Tyre fitters, fleet inspectors and roadside testers need to know how much tread is left in a groove. They also measure steps and small holes on wheels. They work outdoors, often in gloves, on wet and gritty tyres, and the groove is often where the display can't be seen. We need a pocket digital depth gauge that stands on the tread across the groove, reaches to the bottom and shows the depth. The user must be able to set zero on any flat surface, change between millimetres and inches, and hold a reading while lifting the gauge away. Some fleets log readings by cable, with a flat plug 10 x 2.5 mm.

The battery must be changeable at the roadside with nothing more than a coin. Plan for 10,000 gauges a year.

The maker is a measuring-tool firm. It can call on casting, forging, sintering, machining, heat treatment, grinding, presswork, plating, plastic and rubber moulding, extrusion, printing, electronics assembly and the usual catalogue suppliers.

| Need | Target or limit |
|---|---|
| Depth range | 0 to at least 24 mm |
| Error, with zero set anywhere | within 0.03 mm |
| Narrowest groove or hole entered | 2 mm |
| Length of tread bridged | at least 55 mm |
| Size at full reach | 155 x 75 x 20 mm |
| Length when put away | 130 mm |
| Mass | 180 g |
| Push to move it | at most 5 N, yet it stays put under its own weight |
| Held reading | withstands 10 N on the measuring tip, set by light finger effort |
| Sideways knock on the tip at full reach | 3 N, without bending it permanently |
| Shove against either end of travel | 100 N |
| Protection | IP54 to IEC 60529 |
| Running time on one battery | at least 500 h |
| Data plug | 10 x 2.5 mm |

**Design reasoning**

**What the tread asks of the gauge**

The foot must bridge 55 mm while something under 2 mm thick goes down 24 mm. I allow 27 mm of reach, so the rated range ends before the stop. The error limit of 0.03 mm rules out play between the tip and whatever measures it. The loads are 10 N along the tip when locked, 3 N across it at full reach, and 100 N against either stop. I also take 0.15 N m as the most that hard fingers put on a small locking knob.

**A head that slides, not a plunger**

One layout is a fixed case with a moving plunger. A sensing strip with 27 mm of stroke and 20 mm under the receiver is 47 mm long and needs about 75 mm of room. With a 20 mm foot that makes 95 mm, so it fits. But keeping the measuring path in steel then takes a frame for the foot and a second guided rail, and the rail carries dirt into the case.

I choose a fixed beam on the foot with a display head sliding along it. The beam is frame, guide and scale carrier in one. The probe is screwed to the head's steel slider, so the two move one to one. The slider is 66.1 mm long and travels 27.55 mm, so the beam runs 93 mm beyond the foot.

**Reading hundredths in the wet**

A rack and pinion would have to keep its backlash well under 0.03 mm with grit in the teeth. An optical scale needs a clean path. A capacitive scale has no contact and tolerates a thin plastic film over it. Its pitch is 5.08 mm, so a step of 0.01 mm is 1/508 of a pitch, which a caliper chip interpolates.

The copper scale is a glass-epoxy strip, 12.5 mm wide, under a 0.1 mm polyester film. The circuit board lies on the slider's front and clears the film by 0.25 mm. Felt wipers at both ends of the head clear off drops, but water left in the gap can shift the reading, so accuracy must also be tested wet.

**Keeping the slide straight**

The slider wraps the back and both edges of the 15.5 x 3.2 mm beam. A bowed phosphor bronze gib presses one edge and holds the other against two pads near the slider's ends. The thumb rest is 25 mm off the centre line, so a 5 N push turns the head with 125 N mm. At a drag of 3 N and a friction of 0.12 the gib presses with about 12.5 N. It acts 30 mm from the outer end of the nearer pad, which gives 375 N mm against that.

The slot has 0.05 mm of play over the beam's thickness. Over 66 mm that tilts the head by 0.0008. The probe's axis lies 3.2 mm from the board's back, so the error is about 0.002 mm.

Base, beam and slider are hardened 420 stainless steel. An aluminium slider would save about 29 g of its 45 g, but its ways would be soft where grit gets in, and the mass limit doesn't call for the saving.

**A probe that fits and doesn't bend**

The probe is 1.5 mm across. At 27.3 mm out, 3 N across the tip gives 3 x 27.3 / 0.331 = 247 MPa, which hardened 420 carries. A 1 mm probe would see 834 MPa. The foot guides it in a 1.6 mm hole about 10.4 mm long. Its flattened tail is clamped to the slider by two M1.6 screws, whose heads run in a groove in the beam's back.

**Holding the reading**

Gib friction keeps the head where it is left. To lock it, an M2 thumbscrew presses the middle of the gib. Light fingers give 0.05 N m, so the force is 0.05 / (0.2 x 0.002) = 125 N. Friction on both edges of the beam at 0.12 holds 2 x 0.12 x 125 = 30 N.

The slider stops on the foot going down. Coming back, it stops on the head of an M2 screw in the beam.

**Power, keys and water**

Two AAA cells would give 3 V, but they are 10.5 mm thick and 44.5 mm long. Side by side they would cover 44.5 x 21 mm of the 61 x 26 mm board, which leaves no room for the 31 x 13 mm display. A CR2032 gives 3 V in 3.2 mm. At 220 mAh, 500 h allows 0.44 mA.

The board is the floor of the sealed room. A silicone gasket with 1.25 mm beads is squeezed into 1.0 mm, and its domes return the three keys, for units, power and zero. Their use in gloves is still to be tried. A nitrile O-ring seals the bayonet cell cover, a rubber cap closes the data port, and tape seals the window.

**Making 10,000 a year**

- Base and slider: laser-cut blanks, milled, hardened and ground. The slider's T-slot is open at both ends for this, and the base's socket has 1 mm corners for a small cutter.
- Beam: sawn from bar, then milled, hardened and ground. Its groove and recess run right through.
- Probe: wire, flattened and pierced, then hardened and ground.
- Gib and cell contacts: press tools, with inside bends of four times the thickness.
- Housing, keys and cell cover: moulded ABS. The housing has 0.6 degrees of draft, and one side core forms the port and the screw openings.
- Gasket and port cap: compression moulded.
- Thumbscrew: turned, knurled and threaded from 303 stainless bar.
- Circuit board and scale: etched glass-epoxy. All the board's components sit on its front, because its back runs 0.25 mm from the film. So far only the bare board is drawn, and their layout has to be worked out.
- Window: laser-cut acrylic. Films, tape and felt are die cut.
- Bought: display glass, its rubber connector, carbon pills, cell, O-ring and screws.

**Putting it together**

1. Screw the base to the beam's tang. Glue in the scale and lay the film.
2. Screw the probe to the slider in a jig that holds it on the line of its guide. Fit the gib and its screws.
3. Run the slider on from the tail; a funnel leads the probe into the base. Fit the stop screw.
4. Load the housing with window, keys, display, gasket, connector and board, then the wipers. Screw it to the slider.
5. Fit thumbscrew, cell, cover with O-ring, port cap and back label.

**Check against the brief**

| Target | Verdict |
|---|---|
| Range 24 mm | Met: 27.3 mm out, 0.25 mm inside the face when drawn back |
| Error 0.03 mm | To be tested on gauge blocks through one pitch, dry and wet; the scale pattern's share is estimated at 0.016 mm |
| 2 mm groove | Met: 1.5 mm probe |
| Bridges 55 mm | Met: 65 mm |
| 155 x 75 x 20 mm | Met: 140.3 x 65 x 16.5 mm |
| 130 mm put away | Met: about 116.5 mm |
| 180 g | Met: base 48, beam 29 and slider 45 g, with about 30 g for the rest |
| Push 5 N, stays put | To be tested: 2.5 to 3.3 N estimated, against 1.5 N of weight; set by the gib screws. The gib's free bow has to be worked out first: the 0.21 mm drawn at each end would give under 5 N of the 12.5 N |
| Holds 10 N | To be tested: 30 N by the sum above |
| 3 N sideways | Met: 247 MPa, against a yield of over 1,000 MPa |
| 100 N at the stops | Stop screw not shown: at most 0.5 mm of lever gives about 150 MPa, shear and tightening add to it, and plain 304 yields at about 210 MPa. Its strength class must be settled, then tested. At the foot, the two base screws see about 28 MPa in shear, also to be tested. The housing's screw bosses are to be tested, and so is the gib, which a shove at the thumb rest bends flat |
| IP54 | To be tested |
| 500 h | To be tested: the circuit must average under 0.44 mA |
| Plug 10 x 2.5 mm | Missed: the plug fits the port, which is 10.9 x 3.1 mm at its narrowest, but meets no contacts there. Their number, spacing and spring have to be worked out from the plug on the fleets' cable, and the model doesn't have them yet |
| Battery changed with a coin | Missed: the cover has a coin slot, but it lets go after 32 degrees, which is too easy for a child. One that turns 90 degrees has to be worked out, and then tested: it should open at a little over 0.5 N m |

**Weak spots, all open**

- The cell cover turns only 32 degrees. UL 4200A asks for 90 of a twist-on cover, so the gauge can't be sold where that rule binds, and the pack needs a coin-cell warning. A child could also get at the cell and swallow it, so the gauge must not be released until the cover turns at least 90 degrees before it lets go, against at least 0.5 N m. Longer ledges moulded in the housing would open the cell well outside the gasket, so they must become a separate ring fitted from the front. It has to be worked out how the ring is sealed and held against a coin's 1 N m, and where the ramps that lift the cover out can go, because after 90 degrees one of them would run into the side contact's slot. The model doesn't have this change yet: it still has the cover that turns 32 degrees, and it lacks the separate ring.
- A coin can put 1 N m on the closed cover. The legs' root corners may start to yield at about 0.75 N m, so the new cover needs stouter legs, proved at 1 N m.
- The gasket has no screw at the corner by the cell. Squeeze there is estimated at 12%, and 9% after creep. If the IP54 test shows a leak, that corner needs a taller bead or a screw.
- An oversize scale strip on thick glue can bring the sensing gap under 0.1 mm, so strips must be sorted.
- The standard lets the gib screws' points be up to 0.75 mm long, which would leave 0.07 mm to the beam. I order them with points of at most 0.55 mm, and the supplier's sheet must show it, because a shove that bends the 0.61 mm gib flat would put longer points on the beam.

design.py (build123d, millimetres) builds the pieces and their assembly, and ends with product, the parts list, where each made piece names the folder of its shop programs. Its other words: bodies: what moves as one, the first standing still; joins: how the copies of a body hold; joints: a tree, each at 0 in the pose drawn; after: joints that move first; holds_by: the pair that keeps a setting, or hand, or load; stops: copies that meet at the end of a range; followers: pushed along until they touch; order: each copy with the way it comes from, and how far; show: about six seconds of the product at work; stands: false if it is held, hung or bolted down; comes_out: pulls right out; bends: pressed aside as the other moves; limbs: a latch, tab or flap that bends as part of its piece; yearly: how many are made in a year; spec: the ratings, loads, sizes and flows of such a product; turn: leaves its place by turning.

FILE: design.py
"""Digital tyre tread depth gauge, 0 to 25 mm, lying on its back with the probe toward -x."""
from math import cos, radians, sin, tan

from build123d import *


# Frame: x runs from the measuring face, z from the back of the base
BASE_W, BASE_H, BASE_TOP, BASE_TOE, BASE_R = 65, 20, 21, 4.7, (5, 3)
BASE_T = 7
BEAM_END, BEAM_W, SCALE_W = 113, 15.5, 12.5
BEAM_T, BEAM_Z, BEAM_EDGE, TANG, TANG_EDGE = 3.2, 2.7, 0.3, 9, 1
MORTISE_W, MORTISE_T, MORTISE_R, FUNNEL_D = 15.55, 3.3, 1, 3.5
RECESS_W, RECESS_D, GROOVE_W, GROOVE_D, GROOVE_R = 12.7, 0.35, 4.8, 1.8, 0.75
SCALE_T, FILM_T, SCALE_PITCH = 0.8, 0.1, 5.08
BASE_SCREWS, STOP_AT = [(15.5, 5), (15.5, -5)], (110, -5)
M2, M2_CLEAR, M2_SINK, M2_HEAD, M16 = 2, 2.2, 4.5, 3.5, 1.6  # metric screws
BEAM_L, SCALE_L = BEAM_END - BASE_H + TANG, BEAM_END - BASE_H
SCALE_Z = BEAM_Z + BEAM_T - RECESS_D

# Probe: x runs from its tip
READING, PROBE_D = 16.09, 1.5
PROBE_L, WIRE_D, TAIL_L, TAIL_HOLES, TAIL_HOLE_D, PROBE_HOLE, PROBE_EDGE = 83, 1.6, 31, (55.5, 80.5), 1.7, 1.6, 0.15
TAIL_T, TAIL_W, TAIL_RAMP, PROBE_Z = 0.4 * WIRE_D, 1.96 * WIRE_D, 1.2 * WIRE_D, BEAM_Z + WIRE_D / 2

# Head: x runs from the front end of the housing, z from the top of the slider
TIP_TO_HEAD, SLIDER_W, SLIDER_NOSE = 48, 25.4, -0.7
SLIDER_END, SLIDER_T, SLIDER_FLOOR, SLIDER_CORNER = 65.4, 6.2, 2.2, (3.2, 5.5)
SLOT_H, MOUTH_W, GIB_WALL, RELIEF, RELIEF_D, RELIEF_R = 3.25, 13.2, 8.7, (16, 49), 0.2, 6
NOTCH_X, NOTCH_W, LABEL = 60, 5, (0.5, 59.6, 24.8)
HOUSING_SCREWS = [(5.5, 10.5), (5.5, -10.5), (35.5, -10.5), (57.5, 10.5)]
BOARD_SCREWS = [(22.4, 10.6), (22.4, -10.6), (39, 10.6)]
HOUSING_CLEAR, HOUSING_BORE, BOARD_CLEAR, BOARD_BORE = 2, (3.5, 1.6), 1.7, (3.1, 1.4)
LOCK_X, KNOB_Y, KNOB_D, KNOB_H, KNOB_EDGE, KNURLS, KNURL_D = 29.3, 16.8, 7, 4.5, 0.4, 20, 0.3
GIB_T, GIB_W, GIB_LEGS, GIB_BOW, GIB_SPAN, GIB_HOLE = 0.61, 3, (15, 4, 15), 1, 28, 1.2
LOCK_THREAD, GIB_THREAD, SCREW_TIP = 7.2, 2.5, 0.3
HEAD_X, DECK = TIP_TO_HEAD - READING, BEAM_Z + SLIDER_T - SLIDER_FLOOR
FLOOR_Z = SLIDER_FLOOR - SLIDER_T
LOCK_Z, GIB_Y = FLOOR_Z + BEAM_T / 2, BEAM_W / 2 + GIB_T
GIB_SCREWS = (LOCK_X - GIB_SPAN / 2, LOCK_X + GIB_SPAN / 2)
PROBE_SCREWS = [(x - TIP_TO_HEAD, 0) for x in TAIL_HOLES]

# Housing: outlines are (x, y, corner radius)
OUTLINE = [(0, -14.5, 3.8), (34.5, -14.5, 2), (41.5, -20.8, 25), (49.5, -25.3, 2), (63.3, -16.3, 24), (69.9, 0.5, 29),
           (65.7, 14.8, 4), (59, 16.3, 15), (39.5, 16.3, 10), (31, 14.5, 25), (0, 14.5, 3.8)]
CREST = [(2, -12.5, 1.8), (36.5, -12.5, 0), (50.5, -24.1, 13), (62.5, -14.4, 13), (67.7, 0.5, 28),
         (64.2, 13.2, 2), (58.8, 14.3, 13), (39.7, 14.3, 8), (31.2, 12.5, 27), (2, 12.5, 1.8)]
RIBS, RIB_PITCH, RIB_L, RIB_W, RIB_PROUD, THUMB_TIP = 5, 2.8, 4, 1.2, 0.4, (49.5, -25)
PORT_X, PORT_FACE, PORT_BLOCK, CAP_L, CAP_T = 48.7, 16.4, 21, 22, 0.9
FACE, DRAFT = 8.3, 0.6
PORT_W, PORT_H, PORT_Z, PORT_BACK, PORT_SILL, PORT_WALL, PORT_CATCH = 11, 3.2, 4.6, 8.3, 11.9, 1.8, 0.4
CAP_H, CAP_PLUG, CAP_WALL, CAP_BARB, CAP_SEAL, CAP_SEAL_AT, NAIL_NOTCH = 7, 5.5, 1, 0.35, 0.2, 1.3, (6, 3, 0.7)
NOSE_OPENING, TAIL_OPENING, BEAM_ROOM = (-2, 3.7), (60, 72), 0.4
WINDOW_X, WINDOW_Y, WINDOW_W, WINDOW_END = 3.1, -0.3, 14.4, 44.8
VIEW_X, VIEW_L, VIEW_W = 20.2, 29, 9.7
WINDOW_T, TAPE_T = 0.8, 0.2
KEYS, KEY_L, KEY_W, KEY_R = [(15.7, 10.3), (15.7, -10.3), (29, -10.3)], 5.5, 3, 0.7
KEY_PROUD, KEY_STROKE, KEY_PRELOAD, KEY_FLANGE, KEY_WELL, PLAY = 0.9, 0.6, 0.25, (6.7, 3.8), (7.1, 4.2), 0.2
BOARD_T, BOARD_X, BOARD_END, BOARD_W, BOARD_CORNER = 1, 2.4, 63.5, 26, (1.6, 2.6)
SEAT, CEILING, SPIGOT_D, PILOTS, PILOT_END = 2, 6.1, 3.3, (1.4, 1.15), (6.1, 5.6)
ROOM_X, WIPER_WALL, WIPER_T, WIPER_W, WIPER_SQUEEZE = 1.1, 64.15, 0.5, 14.4, 0.2
GASKET_T, GASKET_WEB, BEAD_W, DOME_H, VENT = 1.25, 0.85, 0.7, 3, (0.6, 0.3)
PILL_D, PILL_T = 2, 0.5
LCD_L, LCD_W, LCD_PLATE, LCD_LEDGE, LCD_Y = 31, 13, 1, 1.9, 0.1
ZEBRA_W, ZEBRA_Y, ZEBRA_SQUEEZE, ZEBRA_PLAY, FENCE_T, LCD_SQUEEZE = 1.5, 5.8, 0.6, 0.1, 1.2, 0.4
LCD_Z, PILL_Z, FENCE_Y = CEILING - 2 * LCD_PLATE, KEY_STROKE + KEY_PRELOAD, ZEBRA_Y - ZEBRA_W / 2 - ZEBRA_PLAY
THUMB_POCKET = [(36.8, -14.5, 0.6), (42.3, -19.6, 12), (49.5, -23.6, 1), (56.5, -19.1, 12), (61.6, -14.5, 0.6)]
POCKETS = [[(1.7, -12), (2.9, -12), (2.9, 12), (1.7, 12)], [(7.5, 8.2), (11, 8.2), (11, 13), (7.5, 13)], [(7.5, -13), (11, -13), (11, -8), (7.5, -8)],
           [(24.4, 8.2), (37, 8.2), (37, 12.6), (41.7, 12.6), (41.7, 14.4), (39.8, 14.4), (32, 13), (24.4, 13)],
           [(55.7, 12.5), (59.5, 12.5), (59.5, 8.7), (65, 8.7), (64, 13.2), (59, 14.4), (55.7, 14.4)],
           [(37, -3), (39, -3), (44.5, 1.2), (41.3, 6.8), (37, 6.8)], [(43.4, 6.8), (46, 2.3), (60, -4), (62.5, -4), (62.5, 6.8)]]
THUMB_CORES = [[(37.2, -14.7, 0.6), (42.4, -19.4, 12), (46, -21.4, 0.5), (46, -14.7, 0)],
               [(47, -14.7, 0), (47, -22, 0.5), (49.5, -23.4, 1), (56.4, -18.9, 12), (61.2, -14.7, 0.4)]]
TAIL_POCKET, THUMB_CORE_Z, BEVEL_WALL = (65.2, 66.5, -4.5, 7.5), 4.8, 1.8
GASKET_OPENING = [(4.3, -5.2), (38.6, -5.2), (38.6, -10.9), (61, -10.9), (62.3, -9), (62.3, 6.9), (37, 6.9),
                  (37, FENCE_Y - FENCE_T), (4.3, FENCE_Y - FENCE_T)]
BEAD = [(3.4, -7.4), (37.8, -7.4), (37.8, -12.3), (61.7, -12.3), (63.05, -10.1), (63.05, 7.5), (3.4, 7.5)]
PORT_BEAD = [(42.2, 7.5), (55.2, 7.5), (55.2, 12.4), (42.2, 12.4)]

# Cell well and cover
WELL, COVER_D, COVER_BEVEL, COIN_L, COIN_W = (50.5, -7.4), 25, 1, 17.3, 2.8
COVER_T, COIN_D, SHOULDER = 1.5, 1.4, 0.5
CELL_D, CELL_H, CELL_CAN, CELL_POLE, CELL_Z = 20, 3.2, 2.9, 17.6, 3.2  # CR2032 to IEC 60086
RING_D, RING_CORD, RING_BORE, LEAD_IN, LEAD_ANGLE = 22, 1.2, 24.2, 0.3, 20  # greased, and squeezed 24%
SKIRT_LEAD_IN, SKIRT_ROUND, ROOT_W = 0.2, 0.3, 7
SHELF_Z, SHELF_D, CELL_BORE, WELL_FLOOR, WELL_WALL = 6.2, 22.6, 20.4, 3.1, 1
SKIRT_D, LUG_D, LUG_Z, LUG_T, LUG_ARC, LUG_END, LEG_ROOT, COVER_TURN, LEDGE_Z = 22.4, 23.9, 3.3, 1.9, 26, 14, 0.8, 32, 5.3
DETENT, DETENT_ANGLE, DETENT_W, DETENT_FLANK, DETENT_TOP, RAMP_ANGLE, RAMP_ARC = 0.3, 15.4, 2.6, 40, 4, 28, 20
MINUS_T, MINUS_W, MINUS_X, MINUS_LEGS, MINUS_BENDS = 0.2, 5, 41.2, (4, 9, 1.5), (13, -28)
PLUS_T, PLUS_W, PLUS_ANGLE, PLUS_LEGS, PLUS_BENDS = 0.15, 3, 120, (5, 3.8, 1.8), (86, 70)
MINUS_OPENING, PLUS_ARC, POST_D, COVER_RIB_ANGLE = (-4.3, 6.5), 24, 1.6, 22
PLUS_R = CELL_D / 2 + PLUS_LEGS[0] + PLUS_LEGS[1] * cos(radians(PLUS_BENDS[0]))
HEELS = [(MINUS_X + 1.1, WELL[1]), (WELL[0] + (PLUS_R - 1) * cos(radians(PLUS_ANGLE)), WELL[1] + (PLUS_R - 1) * sin(radians(PLUS_ANGLE)))]

UP, DOWN = (Align.CENTER, Align.CENTER, Align.MIN), (Align.CENTER, Align.CENTER, Align.MAX)
CUT = Mode.SUBTRACT


def rounded(corners):
    """A polygon of (x, y, corner radius)."""
    with BuildSketch() as shape:
        Polygon(*[c[:2] for c in corners], align=None)
        for x, y, r in corners:
            if r:
                fillet(shape.vertices().sort_by_distance((x, y, 0))[0], r)
    return shape.sketch


def span(x0, x1, y0, y1, r=0):
    return rounded([(x0, y0, r), (x1, y0, r), (x1, y1, r), (x0, y1, r)])


def plate(length, width, r):
    return span(-length / 2, length / 2, -width / 2, width / 2, r)


def drafted(sketch, z0, z1, angle=DRAFT):
    """The sketch at z0, drawn to z1 and narrowing on the way."""
    blocks = [Solid.extrude(Pos(0, 0, z0) * face, (0, 0, z1 - z0)) for face in sketch.faces()]
    neutral = Plane((0, 0, z0), z_dir=(0, 0, z1 - z0))
    return Part([b.draft([f for f in b.faces() if abs(f.normal_at().Z) < 0.5], neutral, angle) for b in blocks])


def stadiums(places, length, width):
    with BuildSketch() as shape:
        with Locations(*places):
            SlotOverall(length, width)
    return shape.sketch


def discs(places, d):
    with BuildSketch() as shape:
        with Locations(*places):
            Circle(d / 2)
    return shape.sketch


def sector(d0, d1, start, arc, count=2):
    """A piece of a ring, or two opposite ones."""
    with BuildSketch() as shape:
        for a in (start, start + 180)[:count]:
            Polygon((0, 0), *[(d1 * cos(radians(b)), d1 * sin(radians(b))) for b in (a, a + arc)], align=None)
        Circle(d1 / 2, mode=Mode.INTERSECT)
        Circle(d0 / 2, mode=CUT)
    return shape.sketch


def bent_strip(legs, bends, t, width):
    """A strip that starts along x on z = 0; legs are measured on its middle plane, inside radii are 4 t."""
    points, heading = [Vector(0, t / 2)], 0
    for leg, bend in zip(legs, (0, *bends)):
        heading += bend
        points.append(points[-1] + Vector(leg, 0).rotate(Axis.Z, heading))
    with BuildPart() as strip:
        with BuildSketch(Plane.XZ):
            with BuildLine():
                FilletPolyline(*points, radius=4.5 * t)
            trace(line_width=t)
        extrude(amount=width / 2, both=True)
    return strip.part


def base_corners(face=0):
    side = [(face, BASE_W / 2, 0), (BASE_TOE, BASE_W / 2, BASE_R[0]), (BASE_H, BASE_TOP / 2, BASE_R[1])]
    return [(x, -y, r) for x, y, r in side] + side[::-1]


def make_base():
    with BuildPart() as base:
        extrude(rounded(base_corners()), BASE_T)
        with BuildSketch(Plane.YZ.offset(BASE_H)):  # mortise for the beam
            with Locations((0, BEAM_Z + MORTISE_T / 2)):
                RectangleRounded(MORTISE_W, MORTISE_T, MORTISE_R)
        extrude(amount=-TANG, mode=CUT)
        with Locations(Plane.YZ.shift_origin((0, 0, PROBE_Z)).offset(BASE_H)):  # its funnel leads the probe into the guide
            Cylinder(FUNNEL_D / 2, TANG, align=DOWN, mode=CUT)
            with Locations((0, 0, -TANG)):
                CounterSinkHole(PROBE_HOLE / 2, FUNNEL_D / 2, BASE_H, 118)
        with Locations(*[Location((x, y, 0), (180, 0, 0)) for x, y in BASE_SCREWS]):
            CounterSinkHole(M2_CLEAR / 2, M2_SINK / 2, BEAM_Z + 1, 90)
    return base.part


def make_beam():
    with BuildPart() as beam:
        with BuildSketch(Plane.YZ.offset(BEAM_END)) as section:
            Rectangle(BEAM_W, BEAM_T, align=(Align.CENTER, Align.MIN))
            chamfer(section.vertices(), BEAM_EDGE)  # clears the corners of the slider's ground ways
            RectangleRounded(GROOVE_W, 2 * GROOVE_D, GROOVE_R, mode=CUT)
            with Locations((0, BEAM_T)):
                Rectangle(RECESS_W, 2 * RECESS_D, mode=CUT)
        extrude(amount=-BEAM_L)
        with BuildSketch(Plane.YZ.offset(BASE_H + TANG_EDGE / 2)):  # the tang's edges clear the corners of the mortise
            with Locations(*[(y, z) for y in (-BEAM_W / 2, BEAM_W / 2) for z in (0, BEAM_T)]):
                RegularPolygon(TANG_EDGE, 4)
        extrude(amount=-BASE_H, mode=CUT)
        with Locations(*BASE_SCREWS, STOP_AT):
            Hole(M2 / 2)
    return beam.part


def make_scale(t=SCALE_T):
    with BuildPart() as strip:
        extrude(span(0, SCALE_L, -SCALE_W / 2, SCALE_W / 2), t)
    return strip.part


def make_scale_cover():
    return make_scale(FILM_T)


def make_probe():
    tail, ramp, flat_z = PROBE_L - TAIL_L, PROBE_L - TAIL_L - TAIL_RAMP, (TAIL_T - WIRE_D) / 2
    with BuildPart() as probe:
        with BuildSketch(Plane.YZ):
            Circle(PROBE_D / 2)
        extrude(amount=ramp)
        chamfer(probe.edges().sort_by(Axis.X)[0], PROBE_EDGE)
        with BuildSketch(Plane.YZ.offset(ramp)):
            Circle(WIRE_D / 2)
        with BuildSketch(Plane.YZ.offset(tail)) as flat:  # tail pressed flat to one side
            with Locations((0, flat_z)):
                Rectangle(TAIL_W, TAIL_T)
        loft()
        extrude(flat.sketch, TAIL_L)
        with Locations(*[(x, 0) for x in TAIL_HOLES]):
            Hole(TAIL_HOLE_D / 2)
    return probe.part


def slider_corners():
    side = [(SLIDER_NOSE, SLIDER_W / 2, 1), (SLIDER_END - SLIDER_CORNER[0], SLIDER_W / 2, 0), (SLIDER_END, SLIDER_W / 2 - SLIDER_CORNER[1], 0)]
    return [(x, -y, r) for x, y, r in side] + side[::-1]


def make_slider():
    with BuildPart() as slider:
        extrude(rounded(slider_corners()), -SLIDER_T)
        with BuildSketch(Plane.XY.offset(FLOOR_Z)):  # T-slot, cut back between the two pads
            add(span(SLIDER_NOSE, SLIDER_END, -BEAM_W / 2, GIB_WALL))
            with Locations((sum(RELIEF) / 2, RELIEF_R - BEAM_W / 2 - RELIEF_D)):
                SlotCenterToCenter(RELIEF[1] - RELIEF[0], 2 * RELIEF_R)
        extrude(amount=SLOT_H, mode=CUT)
        extrude(span(SLIDER_NOSE, SLIDER_END, -MOUTH_W / 2, MOUTH_W / 2), FLOOR_Z, mode=CUT)
        with BuildSketch(Plane.XY.offset(FLOOR_Z)):  # notch that meets the stop screw
            with Locations((SLIDER_END, STOP_AT[1])):
                SlotOverall(2 * (SLIDER_END - NOTCH_X), NOTCH_W)
        extrude(amount=-SLIDER_FLOOR, mode=CUT)
        with Locations(*[Location((x, y, -SLIDER_T), (180, 0, 0)) for x, y in HOUSING_SCREWS]):
            CounterBoreHole(HOUSING_CLEAR / 2, HOUSING_BORE[0] / 2, HOUSING_BORE[1])
        with Locations(*BOARD_SCREWS):
            Hole(BOARD_BORE[0] / 2, BOARD_BORE[1])
        with Locations(*PROBE_SCREWS):
            Hole(M16 / 2)
        with Locations(*[Location((x, 0, LOCK_Z), (-90, 0, 0)) for x in (LOCK_X, *GIB_SCREWS)]):
            Cylinder(M2 / 2, SLIDER_W, align=UP, mode=CUT)
    return slider.part


def make_gib():
    """Its middle lies on z = 0; the ends spring against the gib screws."""
    lift = (GIB_LEGS[0] * cos(radians(GIB_BOW)) + GIB_LEGS[1] / 2, GIB_LEGS[0] * sin(radians(GIB_BOW)))
    with BuildPart() as gib:
        with Locations(Location((-lift[0] - GIB_T / 2 * sin(radians(GIB_BOW)), 0, lift[1]), (0, GIB_BOW, 0))):
            add(bent_strip(GIB_LEGS, (GIB_BOW, GIB_BOW), GIB_T, GIB_W))
        with GridLocations(GIB_SPAN, 0, 2, 1):
            Hole(GIB_HOLE / 2)
    return gib.part


def knurl_corners():
    radii = [KNOB_D / 2, KNOB_D / 2 - KNURL_D, KNOB_D / 2] * KNURLS
    return [(r * cos(radians(k * 360 / len(radii))), r * sin(radians(k * 360 / len(radii)))) for k, r in enumerate(radii)]


def make_thumbscrew():
    """The underside of the head lies on z = 0."""
    with BuildPart() as screw:
        Cylinder(KNOB_D / 2 + 0.1, KNOB_H, align=UP)
        chamfer(screw.edges().filter_by(GeomType.CIRCLE), KNOB_EDGE + 0.1)
        with BuildSketch():
            Polygon(*knurl_corners(), align=None)
        extrude(amount=KNOB_H, mode=Mode.INTERSECT)
        Cylinder(M2 / 2, KNOB_Y - GIB_Y, align=DOWN)
        chamfer(screw.edges().group_by(Axis.Z)[0], SCREW_TIP)
    return screw.part


def board_outline(grow=0):
    x, y = BOARD_END + grow, BOARD_W / 2 + grow
    return [(BOARD_X - grow, -y, 1), (x - BOARD_CORNER[0], -y, 1), (x, BOARD_CORNER[1] - y, 1), (x, y, 1), (BOARD_X - grow, y, 1)]


def window_outline(grow=0):
    with BuildSketch() as shape:
        add(span(WINDOW_X - grow, WINDOW_END + grow, WINDOW_Y - WINDOW_W / 2 - grow, WINDOW_Y + WINDOW_W / 2 + grow))
        with Locations(WELL):
            Circle(COVER_D / 2 + 1 - grow, mode=CUT)
        fillet(shape.vertices(), 0.6 + grow)
    return shape.sketch


def view_outline(grow=0):
    return Pos(VIEW_X, WINDOW_Y) * plate(VIEW_L + 2 * grow, VIEW_W + 2 * grow, 0.5)


def port_chamber():
    """Room for the port's contacts, which are still to be worked out, behind a sill that presses the gasket."""
    return span(PORT_X - PORT_W / 2 - PORT_CATCH, PORT_X + PORT_W / 2 + PORT_CATCH, PORT_BACK, PORT_SILL, 0.2)


def housing_bevel():
    return drafted(rounded(CREST), FACE, -SLIDER_T - 1, -45)


def housing_block():
    """The bevelled outside, with the port boss and the ribs of the thumb rest."""
    outline, bevel = rounded(OUTLINE), housing_bevel()
    rim = outline.wire()
    tip = rim.param_at_point(rim.closest_points(Vertex(*THUMB_TIP, 0))[0])
    ribs = [tip + side * (k + 1.2) * RIB_PITCH / rim.length for side in (-1, 1) for k in range(RIBS)]
    ribs = [Location(rim @ u, rim.tangent_angle_at(u) + 90) * Pos(RIB_L / 2 - RIB_PROUD, 0) for u in ribs]
    with BuildPart() as block:
        add(drafted(outline, -SLIDER_T, FACE + 1) & bevel)
        add(drafted(stadiums(ribs, RIB_L, RIB_W), -SLIDER_T, FACE - 0.6) & Pos(0, 0, RIB_PROUD) * bevel)
        add(drafted(span(PORT_X - PORT_BLOCK / 2, PORT_X + PORT_BLOCK / 2, BOARD_W / 2, PORT_FACE, 0.3), -SLIDER_T, FACE))
    return block.part


def slider_room():
    """The room behind the gasket, for slider and board."""
    y, end, wide = BOARD_W / 2 + PLAY + 0.05, SLIDER_END + PLAY, PORT_FACE - PORT_WALL
    return rounded([(ROOM_X, -y, 2.5), (SLIDER_END - 3.1, -y, 0.5), (end, -7.5, 0.5), (end, 8, 0.5), (end - 1.2, 13.5, 1),
                    (59, wide, 5), (39.5, wide, 5), (32, y, 5), (ROOM_X, y, 2.5)])

def coring(outlines, bore=RING_BORE):
    """Pockets that leave a wall round that bore of the cell well."""
    d = bore + 2 * WELL_WALL
    with BuildSketch() as shape:
        add([rounded(outline) for outline in outlines])
        with Locations(WELL):
            Circle(d / 2, mode=CUT)
        fillet([v for v in shape.vertices() if v.distance_to((*WELL, 0)) < d / 2 + 0.01], 0.5)
    return shape.sketch

def well_room():
    """What the mould forms from the front."""
    bore, half, foot = RING_BORE / 2, LUG_ARC / 2, COVER_TURN + LUG_ARC / 2
    with BuildPart() as room:
        with BuildSketch(Plane.XZ):  # lead-in, bore and shelf for the O-ring, then a funnel that centres the cell
            Polygon((0, FACE), (bore + LEAD_IN, FACE), (bore, FACE - LEAD_IN / tan(radians(LEAD_ANGLE))), (bore, SHELF_Z), (SHELF_D / 2, SHELF_Z),
                    (CELL_BORE / 2, SHELF_Z - (SHELF_D - CELL_BORE) / 2), (CELL_BORE / 2, WELL_FLOOR), (0, WELL_FLOOR), align=None)
        revolve(axis=Axis.Z)
        add(drafted(sector(CELL_D, SHELF_D, -LUG_END, COVER_TURN), SHELF_Z, WELL_FLOOR))  # the legs' way round
        add(drafted(sector(CELL_D, SHELF_D, -LUG_END - 5, COVER_TURN), SHELF_Z, LEDGE_Z))  # room for their roots
        add(drafted(sector(CELL_D, RING_BORE, half - 1, COVER_TURN + 1.3), SHELF_Z, WELL_FLOOR))  # the lugs' way in
        ramps = drafted(sector(CELL_D, RING_BORE, foot - 2, RAMP_ARC + 2), SHELF_Z, WELL_FLOOR).solids().sort_by(Axis.Y, reverse=True)
        for ramp, turn in zip(ramps, (foot, foot + 180)):  # ramps that lift the cover out
            add(ramp.split(Plane(Location((0, 0, LUG_Z - 0.1), (0, 0, turn)) * Rot(RAMP_ANGLE, 0, 0))))
        with BuildSketch(Plane.XY.offset(WELL_FLOOR)):  # detents: each lug springs over one and clicks in behind it, and a coin frees both with about 0.5 N m
            with PolarLocations(LUG_D / 2 - DETENT, 2, DETENT_ANGLE):
                Trapezoid(DETENT_W, 1, DETENT_FLANK, rotation=90, align=(Align.CENTER, Align.MAX))
        extrude(amount=DETENT_TOP - WELL_FLOOR, mode=CUT)
        add(drafted(sector(CELL_D - 2, RING_BORE, PLUS_ANGLE - PLUS_ARC / 2, PLUS_ARC, 1), SHELF_Z, SEAT))  # slot for the side contact
    return Pos(*WELL) * room.part


def well_windows():
    """What the mould forms from behind: the undersides of the ledges, and the opening for the leaf under the cell."""
    with BuildPart() as windows:
        add(drafted(sector(CELL_D - 1, RING_BORE, -LUG_END, LUG_ARC + 0.5), SEAT, LEDGE_Z))
        add(drafted(span(*MINUS_OPENING, -MINUS_W / 2 - 0.5, MINUS_W / 2 + 0.5, 0.5), SEAT, WELL_FLOOR))
    return Pos(*WELL) * windows.part


def side_core():
    """The data port, a notch for a nail behind its cap, and the ways to the thumbscrew and the gib screws."""
    with BuildPart() as core:
        with Locations(Location((PORT_X, PORT_FACE, PORT_Z), (-90, 0, 0))):
            add(drafted(plate(PORT_W, PORT_H, 0.8), 1, -CAP_PLUG - PLAY))
            add(drafted(Pos(0, CAP_H / 2 + 0.5) * plate(*NAIL_NOTCH[:2], 1), 1, -NAIL_NOTCH[2]))
        with Locations(*[Location((x, BOARD_W / 2, LOCK_Z), (-90, 0, 0)) for x in (LOCK_X, *GIB_SCREWS)]):
            Cylinder(M2 / 2 + 0.3, PORT_FACE + 1 - BOARD_W / 2, align=UP)
    return core.part


def make_housing():
    with BuildPart() as housing:
        add(housing_block())
        # From behind
        add(drafted(slider_room(), -SLIDER_T, SEAT), mode=CUT)
        extrude(Pos(0, 0, SEAT) * span(WIPER_WALL, SLIDER_END + 0.5, -8, 8), PLAY - SEAT)  # wall for the rear wiper
        add(drafted(span(*NOSE_OPENING, -BOARD_W, BOARD_W), -SLIDER_T, PLAY), mode=CUT)
        add(drafted(span(*TAIL_OPENING, -BEAM_W / 2 - BEAM_ROOM, BEAM_W / 2 + BEAM_ROOM), -SLIDER_T, PLAY), mode=CUT)
        add(drafted(rounded(THUMB_POCKET), -SLIDER_T, SEAT), mode=CUT)
        add(drafted(Pos(VIEW_X, LCD_Y) * plate(LCD_L + 2 * PLAY, LCD_W + 2 * PLAY, 0.3), SEAT, CEILING), mode=CUT)
        add(drafted(stadiums(KEYS, *KEY_WELL), SEAT, CEILING), mode=CUT)
        add(drafted(port_chamber(), SEAT, CEILING), mode=CUT)
        add(drafted(coring([[(x, y, 0.5) for x, y in pocket] for pocket in POCKETS]), SEAT, CEILING), mode=CUT)
        for core, bore, top in zip(THUMB_CORES, (RING_BORE, CELL_BORE + PLAY), (CEILING, THUMB_CORE_Z)):
            add(drafted(coring([core], bore), SEAT, top) & Pos(0, 0, -BEVEL_WALL) * housing_bevel(), mode=CUT)
        add(drafted(span(*TAIL_POCKET, 0.5), PLAY, CEILING), mode=CUT)
        for screws, pilot, end in zip((HOUSING_SCREWS, BOARD_SCREWS), PILOTS, PILOT_END):
            add(drafted(discs(screws, SPIGOT_D), SEAT, BOARD_T))
            add(drafted(discs(screws, pilot), BOARD_T, end), mode=CUT)
        for heel, t in zip(HEELS, (MINUS_T, PLUS_T)):  # posts that hold the contacts down
            add(drafted(discs([heel], POST_D), SEAT, BOARD_T + t))
        add([well_windows(), side_core()], mode=CUT)
        # From the front
        add(well_room(), mode=CUT)
        extrude(Pos(0, 0, FACE) * window_outline(PLAY), -WINDOW_T - TAPE_T, mode=CUT)
        extrude(Pos(0, 0, CEILING) * view_outline(0.1), FACE, mode=CUT)
        extrude(Pos(0, 0, CEILING) * stadiums(KEYS, KEY_L + 2 * PLAY, KEY_W + 2 * PLAY), FACE, mode=CUT)
    return housing.part


def make_window():
    with BuildPart() as window:
        extrude(window_outline(), WINDOW_T)
    return window.part


def make_window_tape():
    with BuildPart() as tape:
        extrude(window_outline() - view_outline(), TAPE_T)
    return tape.part


def make_back_label():
    with BuildPart() as label:
        extrude(span(*LABEL[:2], -LABEL[2] / 2, LABEL[2] / 2, 1), FILM_T)
    return label.part


def make_key():
    """The top of the flange lies on z = 0."""
    with BuildPart() as key:
        extrude(stadiums([(0, 0)], KEY_L, KEY_W), FACE - CEILING + KEY_PROUD)
        fillet(key.edges().group_by(Axis.Z)[-1], KEY_R)
        extrude(stadiums([(0, 0)], *KEY_FLANGE), BOARD_T + DOME_H - KEY_PRELOAD - CEILING)
    return key.part


def vent(x, y):
    """The groove by which a key's dome breathes into the sealed room."""
    return span(x - VENT[0] / 2, x + VENT[0] / 2, *sorted((y, y / 2)))


def make_keypad_gasket():
    """A web with three domes; only the beads round the sealed room, the port and each key are squeezed."""
    lines, pill = [rounded([(x, y, 0.8) for x, y in line]) for line in (BEAD, PORT_BEAD)], PILL_D / 2
    beads = [offset(line, BEAD_W / 2) - offset(line, -BEAD_W / 2) for line in lines]
    with BuildPart() as dome:  # its post carries the carbon pill
        with BuildSketch(Plane.XZ):
            Polygon((0, PILL_Z + PILL_T), (pill, PILL_Z + PILL_T), (pill, 2), (1.25, 2), (1.65, 1.1), (1.65, 0), (2, 0), (2, GASKET_T),
                    (1.55, 2.25), (1.4, DOME_H), (0, DOME_H), align=None)
        revolve(axis=Axis.Z)
    with BuildPart() as keypad:
        with BuildSketch() as web:
            add(rounded(board_outline()))
            add([rounded([(x, y, 0.5) for x, y in GASKET_OPENING]), port_chamber()], mode=CUT)
            add(span(VIEW_X - LCD_L / 2 - PLAY, VIEW_X + LCD_L / 2 + PLAY, FENCE_Y, ZEBRA_Y + ZEBRA_W / 2 + PLAY), mode=CUT)
            with Locations(*HOUSING_SCREWS, *BOARD_SCREWS):
                Circle(SPIGOT_D / 2 + 0.1, mode=CUT)
            with Locations(*KEYS):
                Circle(1.8, mode=CUT)
        extrude(amount=GASKET_WEB)
        with BuildSketch():
            add([*beads, stadiums(KEYS, *(size + 2 * BEAD_W for size in KEY_WELL))])
            add(web.sketch, mode=Mode.INTERSECT)
        extrude(amount=GASKET_T)
        with Locations(*KEYS):
            add(dome.part)
        with Locations((VIEW_X, LCD_Y - LCD_W / 2 + 0.6)):  # rib that holds up the free edge of the LCD
            Box(LCD_L - 3, 1, LCD_Z - BOARD_T + LCD_SQUEEZE, align=UP)
        with Locations((VIEW_X, FENCE_Y - FENCE_T / 2)):  # fence that keeps the display connector upright against the housing's wall
            Box(LCD_L - 1, FENCE_T, LCD_Z - BOARD_T, align=UP)
        for key in KEYS:
            extrude(vent(*key), VENT[1], mode=CUT)
    return keypad.part


def make_circuit_board():
    with BuildPart() as board:
        extrude(rounded(board_outline()), BOARD_T)
        for screws, clear in ((HOUSING_SCREWS, HOUSING_CLEAR), (BOARD_SCREWS, BOARD_CLEAR)):
            with Locations(*screws):
                Hole(clear / 2)
    return board.part


def make_wiper():
    """Self-adhesive felt on an end wall of the housing; its tongue bears on the scale cover."""
    with BuildPart() as wiper:
        with BuildSketch():
            add(span(-WIPER_W / 2, WIPER_W / 2, 0, SEAT))
            add(span(-SCALE_W / 2, SCALE_W / 2, SCALE_Z + SCALE_T + FILM_T - WIPER_SQUEEZE - DECK, 1))
        extrude(amount=WIPER_T)
    return wiper.part


def make_cell_cover():
    """The underside of the rim lies on z = 0."""
    coin_r = (COIN_L**2 / 4 + COIN_D**2) / (2 * COIN_D)
    seat, end, lead = SKIRT_D / 2, SHELF_Z - FACE, SKIRT_LEAD_IN / tan(radians(LEAD_ANGLE))
    with BuildPart() as cover:
        Cylinder(COVER_D / 2, COVER_T, align=UP)
        chamfer(cover.edges().group_by(Axis.Z)[-1], COVER_BEVEL)
        Cylinder(RING_BORE / 2 - PLAY / 2, SHOULDER, align=DOWN)  # shoulder and skirt for the O-ring
        Cylinder(SKIRT_D / 2, FACE - LUG_Z - LUG_T, align=DOWN)
        Cylinder(CELL_BORE / 2, FACE, align=DOWN, mode=CUT)
        with BuildSketch(Plane.XY.offset(end)):  # two springy legs carry the bayonet lugs
            Circle(COVER_D / 2)
            add(sector(CELL_D, 2 * COVER_D, -LUG_ARC / 2, LUG_ARC), mode=CUT)
        extrude(amount=-FACE, mode=CUT)
        fillet(cover.edges().filter_by(GeomType.LINE).filter_by_position(Axis.Z, end - 0.1, end + 0.1), LEG_ROOT)
        with BuildPart(mode=CUT):  # a rounded lead-in stretches the O-ring on to the skirt; the legs' roots stay whole
            with BuildSketch(Plane.XZ):
                add(rounded([(CELL_BORE / 2, end, 0), (seat - SKIRT_LEAD_IN, end, SKIRT_ROUND), (seat, end + lead, SKIRT_ROUND),
                             (seat, -SHOULDER, 0), (COVER_D / 2, -FACE, 0)]))
            revolve(axis=Axis.Z)
            Box(COVER_D, ROOT_W, FACE, align=DOWN, mode=CUT)
        extrude(Pos(0, 0, LUG_Z - FACE) * sector(CELL_BORE + 2 * DETENT, LUG_D, -LUG_ARC / 2, LUG_ARC), LUG_T)
        with BuildSketch(Plane.XZ):  # rib behind the slot, which holds the cell down
            Trapezoid(CELL_D - 1, FACE - CELL_Z - CELL_H, COVER_RIB_ANGLE, rotation=180, align=(Align.CENTER, Align.MIN))
        extrude(amount=COIN_W / 2 + 1, both=True)
        with Locations((0, 0, COVER_T - COIN_D + coin_r)):
            Cylinder(coin_r, COIN_W, rotation=(90, 0, 0), mode=CUT)
    return cover.part


def make_port_cap():
    """The back of the flange lies on z = 0."""
    x, neck = PORT_W / 2, PORT_SILL - PORT_FACE
    with BuildPart() as cap:
        extrude(plate(CAP_L, CAP_H, 1), CAP_T)
        fillet(cap.edges().group_by(Axis.Z)[-1], 0.5)
        extrude(plate(PORT_W - PLAY, PORT_H - PLAY, 0.7), -CAP_PLUG)
        for z, grow in ((-0.7, -PLAY), (-0.15, CAP_SEAL), (0.15, CAP_SEAL), (0.7, -PLAY)):  # a rib round the plug seals the port
            with BuildSketch(Plane.XY.offset(z - CAP_SEAL_AT)):
                RectangleRounded(PORT_W + 2 * grow, PORT_H + 2 * grow, 0.8 + grow)
        loft(ruled=True)
        with BuildSketch(Plane.XZ):  # two barbs catch behind the port's sides
            Polygon((x - PLAY, neck + PLAY), (x - PLAY, -CAP_PLUG), (x + CAP_BARB, neck - 0.45), (x + CAP_BARB, neck - PLAY), align=None)
            mirror(about=Plane.YZ)
        extrude(amount=0.7, both=True)
        extrude(stadiums([(0, 0)], PORT_W - 2 * CAP_WALL, PORT_H - 2 * CAP_WALL), -CAP_PLUG, mode=CUT)  # hollow, so that it goes in lightly
    return cap.part


def make_minus_contact():
    return bent_strip(MINUS_LEGS, MINUS_BENDS, MINUS_T, MINUS_W)


def make_plus_contact():
    return bent_strip(PLUS_LEGS, PLUS_BENDS, PLUS_T, PLUS_W)


# Bought pieces
def make_screw(d, length, head, high, sunk=False):
    """The face that bears lies on z = 0; a countersunk head ends there."""
    with BuildPart() as screw:
        Cylinder(d / 2, length, align=DOWN)
        chamfer(screw.edges().group_by(Axis.Z)[0], d / 8)
        if sunk:
            Cone(d / 2, head / 2, high, align=DOWN)
            with BuildSketch():
                RegularPolygon(0.65, 6, major_radius=False)
            extrude(amount=-1, mode=CUT)
        else:
            Cylinder(head / 2, high, align=UP)
            fillet(screw.edges().group_by(Axis.Z)[-1], high / 2)
            with Locations((0, 0, high)):
                Box(head / 2, d / 4, high, mode=CUT)
                Box(d / 4, head / 2, high, mode=CUT)
    return screw.part


def make_gib_screw():
    """Set screw ISO 4028 M2 x 3, whose dog point is short; its shoulder lies on z = 0."""
    with BuildPart() as screw:
        Cylinder(M2 / 2, GIB_THREAD, align=UP)
        chamfer(screw.edges().group_by(Axis.Z)[0], 0.2)
        Cylinder(0.5, 0.5, align=DOWN)
        with BuildSketch(Plane.XY.offset(GIB_THREAD)):
            RegularPolygon(0.45, 6, major_radius=False)
        extrude(amount=-0.8, mode=CUT)
    return screw.part


def make_lcd():
    with BuildPart() as lcd:
        Box(LCD_L, LCD_W, 2 * LCD_PLATE, align=UP)
        with Locations((0, (LCD_W - LCD_LEDGE) / 2)):  # contact ledge
            Box(LCD_L, LCD_LEDGE, LCD_PLATE, align=UP, mode=CUT)
    return lcd.part


def make_lcd_segments():
    bars = {"a": (0, 3.3, 0), "b": (1.15, 1.7, 90), "c": (1.15, -1.7, 90), "d": (0, -3.3, 0), "e": (-1.15, -1.7, 90), "f": (-1.15, 1.7, 90), "g": (0, 0, 0)}
    with BuildPart() as segments:
        with BuildSketch():
            for x, lit in ((-8.7, "g"), (-4.8, "bc"), (-0.8, "acdefg"), (3.3, "abcdef"), (7.4, "abcdfg")):
                for u, v, turn in (bars[k] for k in lit):
                    with Locations((x + u + 0.06 * v, v)):
                        SlotOverall(2.8 if turn else 1.8, 0.7, rotation=turn * 0.96)
            with Locations((1, -3.6)):
                Circle(0.4)
        extrude(amount=0.05)
    return segments.part


def make_display_connector():
    with BuildPart() as connector:
        Box(LCD_L, ZEBRA_W, LCD_Z + LCD_PLATE - BOARD_T + ZEBRA_SQUEEZE, align=UP)
    return connector.part


def make_carbon_pill():
    with BuildPart() as pill:
        Cylinder(PILL_D / 2, PILL_T, align=UP)
    return pill.part


def make_cell():
    """The can's flat end, its plus pole, lies on z = 0."""
    with BuildPart() as cell:
        Cylinder(CELL_D / 2, CELL_CAN, align=UP)
        fillet(cell.edges().filter_by(GeomType.CIRCLE), 0.4)
        Cylinder(CELL_POLE / 2, CELL_H, align=UP)
    return cell.part


def make_o_ring():
    with BuildPart() as ring:
        Torus((RING_D + RING_CORD) / 2, RING_CORD / 2)
    return ring.part


if __name__ == "__main__":
    def head(x=0, y=0, z=0, turn=(0, 0, 0)):
        return Location((HEAD_X + x, y, DECK + z), turn)

    OVER, OUT = (180, 0, 0), (-90, 0, 0)
    key, pill, wiper, gib_screw = make_key(), make_carbon_pill(), make_wiper(), make_gib_screw()
    base_screw, probe_screw = make_screw(M2, 5, M2_SINK, 1.25, sunk=True), make_screw(M16, 2.5, 2.8, 0.8)
    housing_screw, board_screw = make_screw(1.7, 10, 3.2, 1.4), make_screw(1.4, 5, 2.7, 1.15)
    gib_lift = (GIB_SPAN - GIB_LEGS[1]) / 2 * tan(radians(GIB_BOW))
    wiper_x = (ROOM_X + (SLIDER_T + SEAT / 2) * tan(radians(DRAFT)), WIPER_WALL - WIPER_T)

    assembly = Compound(children=[
        Location() * make_base(),  # Base-1
        Location((0, 0, BEAM_Z)) * make_beam(),  # Beam-1
        *[Location((x, y, 0), OVER) * base_screw for x, y in BASE_SCREWS],  # Base screw
        Location((BASE_H, 0, SCALE_Z)) * make_scale(),  # Scale-1
        Location((BASE_H, 0, SCALE_Z + SCALE_T)) * make_scale_cover(),  # Scale cover-1
        Location((*STOP_AT, BEAM_Z), OVER) * make_screw(M2, 2.5, M2_HEAD, 1),  # Stop screw-1
        head() * make_slider(),  # Slider-1
        Location((-READING, 0, PROBE_Z)) * make_probe(),  # Probe-1
        *[head(x, y, FLOOR_Z + TAIL_T) * probe_screw for x, y in PROBE_SCREWS],  # Probe screw
        head(LOCK_X, BEAM_W / 2, LOCK_Z, OUT) * make_gib(),  # Gib-1
        *[head(x, GIB_Y + gib_lift, LOCK_Z, OUT) * gib_screw for x in GIB_SCREWS],  # Gib screw
        head(LOCK_X, KNOB_Y, LOCK_Z, OUT) * make_thumbscrew(),  # Thumbscrew-1
        head() * make_housing(),  # Housing-1
        *[head(x, y, HOUSING_BORE[1] - SLIDER_T, OVER) * housing_screw for x, y in HOUSING_SCREWS],  # Housing screw
        head(z=-SLIDER_T - FILM_T) * make_back_label(),  # Back label-1
        *[head(x, 0, 0, (90, 90, 0)) * wiper for x in wiper_x],  # Wiper
        head(z=FACE - WINDOW_T - TAPE_T) * make_window_tape(),  # Window tape-1
        head(z=FACE - WINDOW_T) * make_window(),  # Window-1
        head(VIEW_X, LCD_Y, LCD_Z) * make_lcd(),  # LCD-1
        head(VIEW_X, WINDOW_Y - 0.5, CEILING) * make_lcd_segments(),  # LCD segments-1
        head(VIEW_X, ZEBRA_Y, BOARD_T) * make_display_connector(),  # Display connector-1
        *[head(x, y, CEILING) * key for x, y in KEYS],  # Key
        head(z=BOARD_T) * make_keypad_gasket(),  # Keypad gasket-1
        *[head(x, y, BOARD_T + PILL_Z) * pill for x, y in KEYS],  # Carbon pill
        head() * make_circuit_board(),  # Circuit board-1
        *[head(x, y, 0, OVER) * board_screw for x, y in BOARD_SCREWS],  # Board screw
        head(MINUS_X, WELL[1], BOARD_T) * make_minus_contact(),  # Minus contact-1
        head(*WELL, BOARD_T, (0, 0, PLUS_ANGLE + 180)) * Location((-PLUS_R, 0, 0)) * make_plus_contact(),  # Plus contact-1
        head(*WELL, CELL_Z + CELL_H, OVER) * make_cell(),  # Cell-1
        head(*WELL, FACE) * make_cell_cover(),  # Cell cover-1
        head(*WELL, (FACE - SHOULDER + SHELF_Z) / 2) * make_o_ring(),  # O-ring-1
        head(PORT_X, PORT_FACE, PORT_Z, OUT) * make_port_cap(),  # Port cap-1
    ])


def made(name, material, finish, **more):
    return {name: {"folder": name.lower().replace(" ", "_"), "material": material, "finish": finish, **more}}


def thread(d, start, end, male=False):
    return {"male": male, "d": d, "pitch": {M2: 0.4, M16: 0.35}[d], "from": start, "to": end}


def copies(name, count):
    return [f"{name}-{k + 1}" for k in range(count)]


def put(names, way, travel=20):
    return {"put": [names] if isinstance(names, str) else names, "from": way, "travel": travel}


FRONT, BACK, SIDE, SHELL = [0, 0, 1], [0, 0, -1], [0, 1, 0], "#4b566c plastic"
WELL_AT, LEG_R = [HEAD_X + WELL[0], WELL[1], DECK + FACE], (CELL_BORE + SKIRT_D) / 4
DOWN_END, UP_END = BASE_H - HEAD_X - SLIDER_NOSE, STOP_AT[0] - M2_HEAD / 2 - HEAD_X - NOTCH_X
KEY_NAMES, LEGS = ("units", "power", "zero"), {"front leg": -1, "rear leg": 1}

product = {
    "name": "Digital tyre tread depth gauge",
    "yearly": 10000,
    "pieces": {
        **made("Base", "stainless steel 420", "stainless steel"),
        **made("Beam", "stainless steel 420", "stainless steel"),
        **made("Scale", "FR4", "black plastic"),
        **made("Scale cover", "PET", "#504e53 plastic"),
        **made("Slider", "stainless steel 420", "stainless steel",
               threads=[thread(M2, [LOCK_X, SLIDER_W / 2, LOCK_Z], [LOCK_X, GIB_WALL, LOCK_Z])]),
        **made("Probe", "stainless steel 420", "stainless steel"),
        **made("Gib", "phosphor bronze", "phosphor bronze", flexible=True),
        **made("Thumbscrew", "stainless steel 303", "stainless steel", threads=[thread(M2, [0, 0, GIB_Y - KNOB_Y + LOCK_THREAD], [0, 0, GIB_Y - KNOB_Y], True)]),
        **made("Housing", "ABS", SHELL),
        **made("Back label", "PET", "silver plastic"),
        **made("Wiper", "felt", "black felt"),
        **made("Window tape", "PET", "white plastic"),
        **made("Window", "acrylic", "clear"),
        **made("Key", "ABS", "#a9adbb plastic"),
        **made("Keypad gasket", "silicone", "grey rubber"),
        **made("Circuit board", "FR4", "green plastic"),
        **made("Minus contact", "stainless spring steel 301", "nickel", flexible=True),
        **made("Plus contact", "stainless spring steel 301", "nickel", flexible=True),
        **made("Cell cover", "ABS", SHELL),
        **made("Port cap", "rubber NBR", "#8792a8 rubber"),
        "Base screw": {"bought": "ISO10642 M2x5", "finish": "stainless steel"},
        "Stop screw": {"bought": "precision pan head screw M2 x 2.5, head 3.5, cross recess, locking patch", "material": "stainless steel 304",
                       "finish": "stainless steel", "threads": [thread(M2, [0, 0, 0], [0, 0, -2.5], True)]},
        "Housing screw": {"bought": "TAPPING 1.7x10", "finish": "stainless steel"},
        "Board screw": {"bought": "TAPPING 1.4x5", "finish": "stainless steel"},
        "Probe screw": {"bought": "precision pan head screw M1.6 x 2.5, head 2.8, cross recess, locking patch", "material": "stainless steel 304",
                        "finish": "stainless steel", "threads": [thread(M16, [0, 0, 0], [0, 0, -2.5], True)]},
        "Gib screw": {"bought": "set screw ISO 4028 M2 x 3, short dog point of at most 0.55, locking patch", "material": "stainless steel 304", "finish": "stainless steel",
                      "threads": [thread(M2, [0, 0, GIB_THREAD], [0, 0, 0], True)]},
        "LCD": {"bought": "segment LCD glass 31 x 13, 5 digits, 3 V, 4 commons", "material": "glass", "finish": "#c8e0cb paint", "grams": 1.9},
        "LCD segments": {"bought": "segment LCD glass 31 x 13, 5 digits, 3 V, 4 commons", "material": "liquid crystal", "finish": "#2c3a3a paint", "grams": 0.01},
        "Display connector": {"bought": "elastomeric connector 31 x 4.7 x 1.5", "material": "silicone", "finish": "pink rubber", "grams": 0.2},
        "Carbon pill": {"bought": "conductive carbon pill 2 x 0.5, under 100 ohm", "material": "silicone", "finish": "black rubber", "grams": 0.002},
        "Cell": {"bought": "lithium coin cell CR2032, 3 V, 0.22 Ah", "material": "nickel steel can with filling", "finish": "steel", "grams": 3},
        "O-ring": {"bought": "ORING 22x1.2", "material": "rubber NBR"},
    },
    "bodies": {
        "frame": ["Base-1", "Beam-1", *copies("Base screw", 2), "Scale-1", "Scale cover-1", "Stop screw-1"],
        "head": ["Slider-1", "Probe-1", *copies("Probe screw", 2), "Gib-1", *copies("Gib screw", 2), "Housing-1", *copies("Housing screw", 4),
                 "Back label-1", *copies("Wiper", 2), "Window tape-1", "Window-1", "LCD-1", "LCD segments-1", "Display connector-1", "Keypad gasket-1",
                 *copies("Carbon pill", 3), "Circuit board-1", *copies("Board screw", 3), "Minus contact-1", "Plus contact-1", "Cell-1", "Port cap-1"],
        "thumbscrew": ["Thumbscrew-1"],
        "cover": ["Cell cover-1", "O-ring-1"],
        **{f"{name} key": [copy] for name, copy in zip(KEY_NAMES, copies("Key", 3))},
    },
    # The films, the tape and the wipers are self-adhesive, and the port cap pulls out by hand
    "joins": [["Scale-1", "Beam-1", "glue"], ["Scale cover-1", "Scale-1", "glue"], ["Back label-1", "Slider-1", "glue"],
              ["Window tape-1", "Housing-1", "glue"], ["Window-1", "Window tape-1", "glue"], ["Port cap-1", "Housing-1", "snap"],
              *[[copy, "Housing-1", "glue"] for copy in copies("Wiper", 2)],
              *[[copy, "Keypad gasket-1", "overmould"] for copy in copies("Carbon pill", 3)],
              ["Minus contact-1", "Circuit board-1", "solder"], ["Plus contact-1", "Circuit board-1", "solder"]],
    "joints": [
        {"name": "slide", "type": "slide", "on": "frame", "moves": "head", "at": [HEAD_X + LOCK_X, 0, DECK + LOCK_Z], "axis": [1, 0, 0],
         "range": [DOWN_END, UP_END], "after": {"lock": 180}, "holds_by": ["Gib-1", "Beam-1"]},
        {"name": "lock", "type": "screw", "on": "head", "moves": "thumbscrew", "at": [HEAD_X + LOCK_X, KNOB_Y, DECK + LOCK_Z], "axis": SIDE,
         "pitch": 0.4, "range": [0, 11 * 360], "comes_out": True},
        # A bayonet: past this range the lugs ride up their ramps and the cover comes out
        {"name": "cover", "type": "hinge", "on": "head", "moves": "cover", "at": WELL_AT, "axis": FRONT, "range": [0, COVER_TURN],
         "holds_by": ["rear leg", "Housing-1"]},
        # A key's stroke ends when its carbon pill lands on the board
        *[{"name": name, "type": "slide", "on": "head", "moves": f"{name} key", "at": [HEAD_X + x, y, DECK + CEILING], "axis": BACK,
           "range": [0, KEY_STROKE]} for name, (x, y) in zip(KEY_NAMES, KEYS)],
    ],
    # The cover's two legs spring inward as their lugs pass the detents
    "limbs": [{"name": name, "of": "Cell cover-1", "box": [[side * LEG_R - 1.5, -4, -FACE], [side * LEG_R + 1.5, 4, SHELF_Z - FACE]],
               "at": [WELL_AT[0] + side * LEG_R, *WELL_AT[1:]], "axis": [0, side, 0], "range": [0, 4]} for name, side in LEGS.items()],
    "followers": [{"joint": name, "between": [name, "Housing-1"], "toward": -1} for name in LEGS],
    "stops": [{"joint": "slide", "at": DOWN_END, "between": ["Slider-1", "Base-1"]},
              {"joint": "slide", "at": UP_END, "between": ["Slider-1", "Stop screw-1"]},
              {"joint": "lock", "at": 0, "between": ["Thumbscrew-1", "Gib-1"]},
              {"joint": "cover", "at": 0, "between": ["rear leg", "Housing-1"]},
              *[{"joint": name, "at": 0, "between": [copy, "Housing-1"]} for name, copy in zip(KEY_NAMES, copies("Key", 3))]],
    "bends": [["Keypad gasket-1", copy] for copy in copies("Key", 3)],
    "order": [
        {"put": ["Beam-1"]}, put("Base-1", [-1, 0, 0]), put(copies("Base screw", 2), BACK), put("Scale-1", FRONT), put("Scale cover-1", FRONT),
        # A jig holds the probe on the line of its guide while its screws are tightened
        {"group": "slide", "steps": [{"put": ["Slider-1"]}, put("Probe-1", FRONT), put(copies("Probe screw", 2), FRONT),
                                     put("Gib-1", [1, 0, 0], 60), put(copies("Gib screw", 2), SIDE)]},
        put("@slide", [1, 0, 0], 135), put("Stop screw-1", BACK),
        {"group": "board", "steps": [{"put": ["Circuit board-1"]}, put(["Minus contact-1", "Plus contact-1"], FRONT)]},
        {"group": "keypad", "steps": [{"put": ["Keypad gasket-1"]}, put(copies("Carbon pill", 3), BACK)]},
        {"group": "module", "steps": [{"put": ["Housing-1"]}, put("Window tape-1", FRONT), put("Window-1", FRONT), put(copies("Key", 3), BACK),
                                      put(["LCD-1", "LCD segments-1"], BACK), put("@keypad", BACK), put("Display connector-1", BACK),
                                      put("@board", BACK), put(copies("Board screw", 3), BACK), put(copies("Wiper", 2), BACK)]},
        put("@module", FRONT), put(copies("Housing screw", 4), BACK), put("Thumbscrew-1", SIDE), put("Cell-1", FRONT),
        {"group": "cover", "steps": [{"put": ["Cell cover-1"]}, put("O-ring-1", BACK)]},
        {**put("@cover", FRONT), "turn": {"at": WELL_AT, "axis": FRONT, "angle": COVER_TURN}},
        put("Port cap-1", SIDE), put("Back label-1", BACK),
    ],
    "show": [{"move": {"lock": 180}, "seconds": 0.7}, {"move": {"slide": READING}, "seconds": 1.3},
             {"move": {"zero": KEY_STROKE}, "seconds": 0.3}, {"move": {"zero": 0}, "seconds": 0.3},
             {"move": {"slide": READING - 25}, "seconds": 1.8}, {"move": {"slide": 0}, "seconds": 0.9}, {"move": {"lock": 0}, "seconds": 0.7}],
    "spec": {"size": [BEAM_END + READING, BASE_W, 16], "volts": 3, "ip": 54,
             "work": [{"drive": "slide", "by": "finger", "out": "slide", "travel": UP_END - DOWN_END, "newtons": 5}],
             "loads": [{"on": "Probe-1", "newtons": 10, "way": [1, 0, 0], "at": [-READING, 0, PROBE_Z]},
                       {"joint": "slide", "newtons": 100}, {"joint": "lock", "newton_metres": 0.15},  # a hand's full force
                       {"joint": "cover", "newton_metres": 1},  # a coin in its slot
                       {"in": "Housing-1", "bar": 0.02}]},  # the suction of the IEC 60529 dust test
    "stands": False,
}
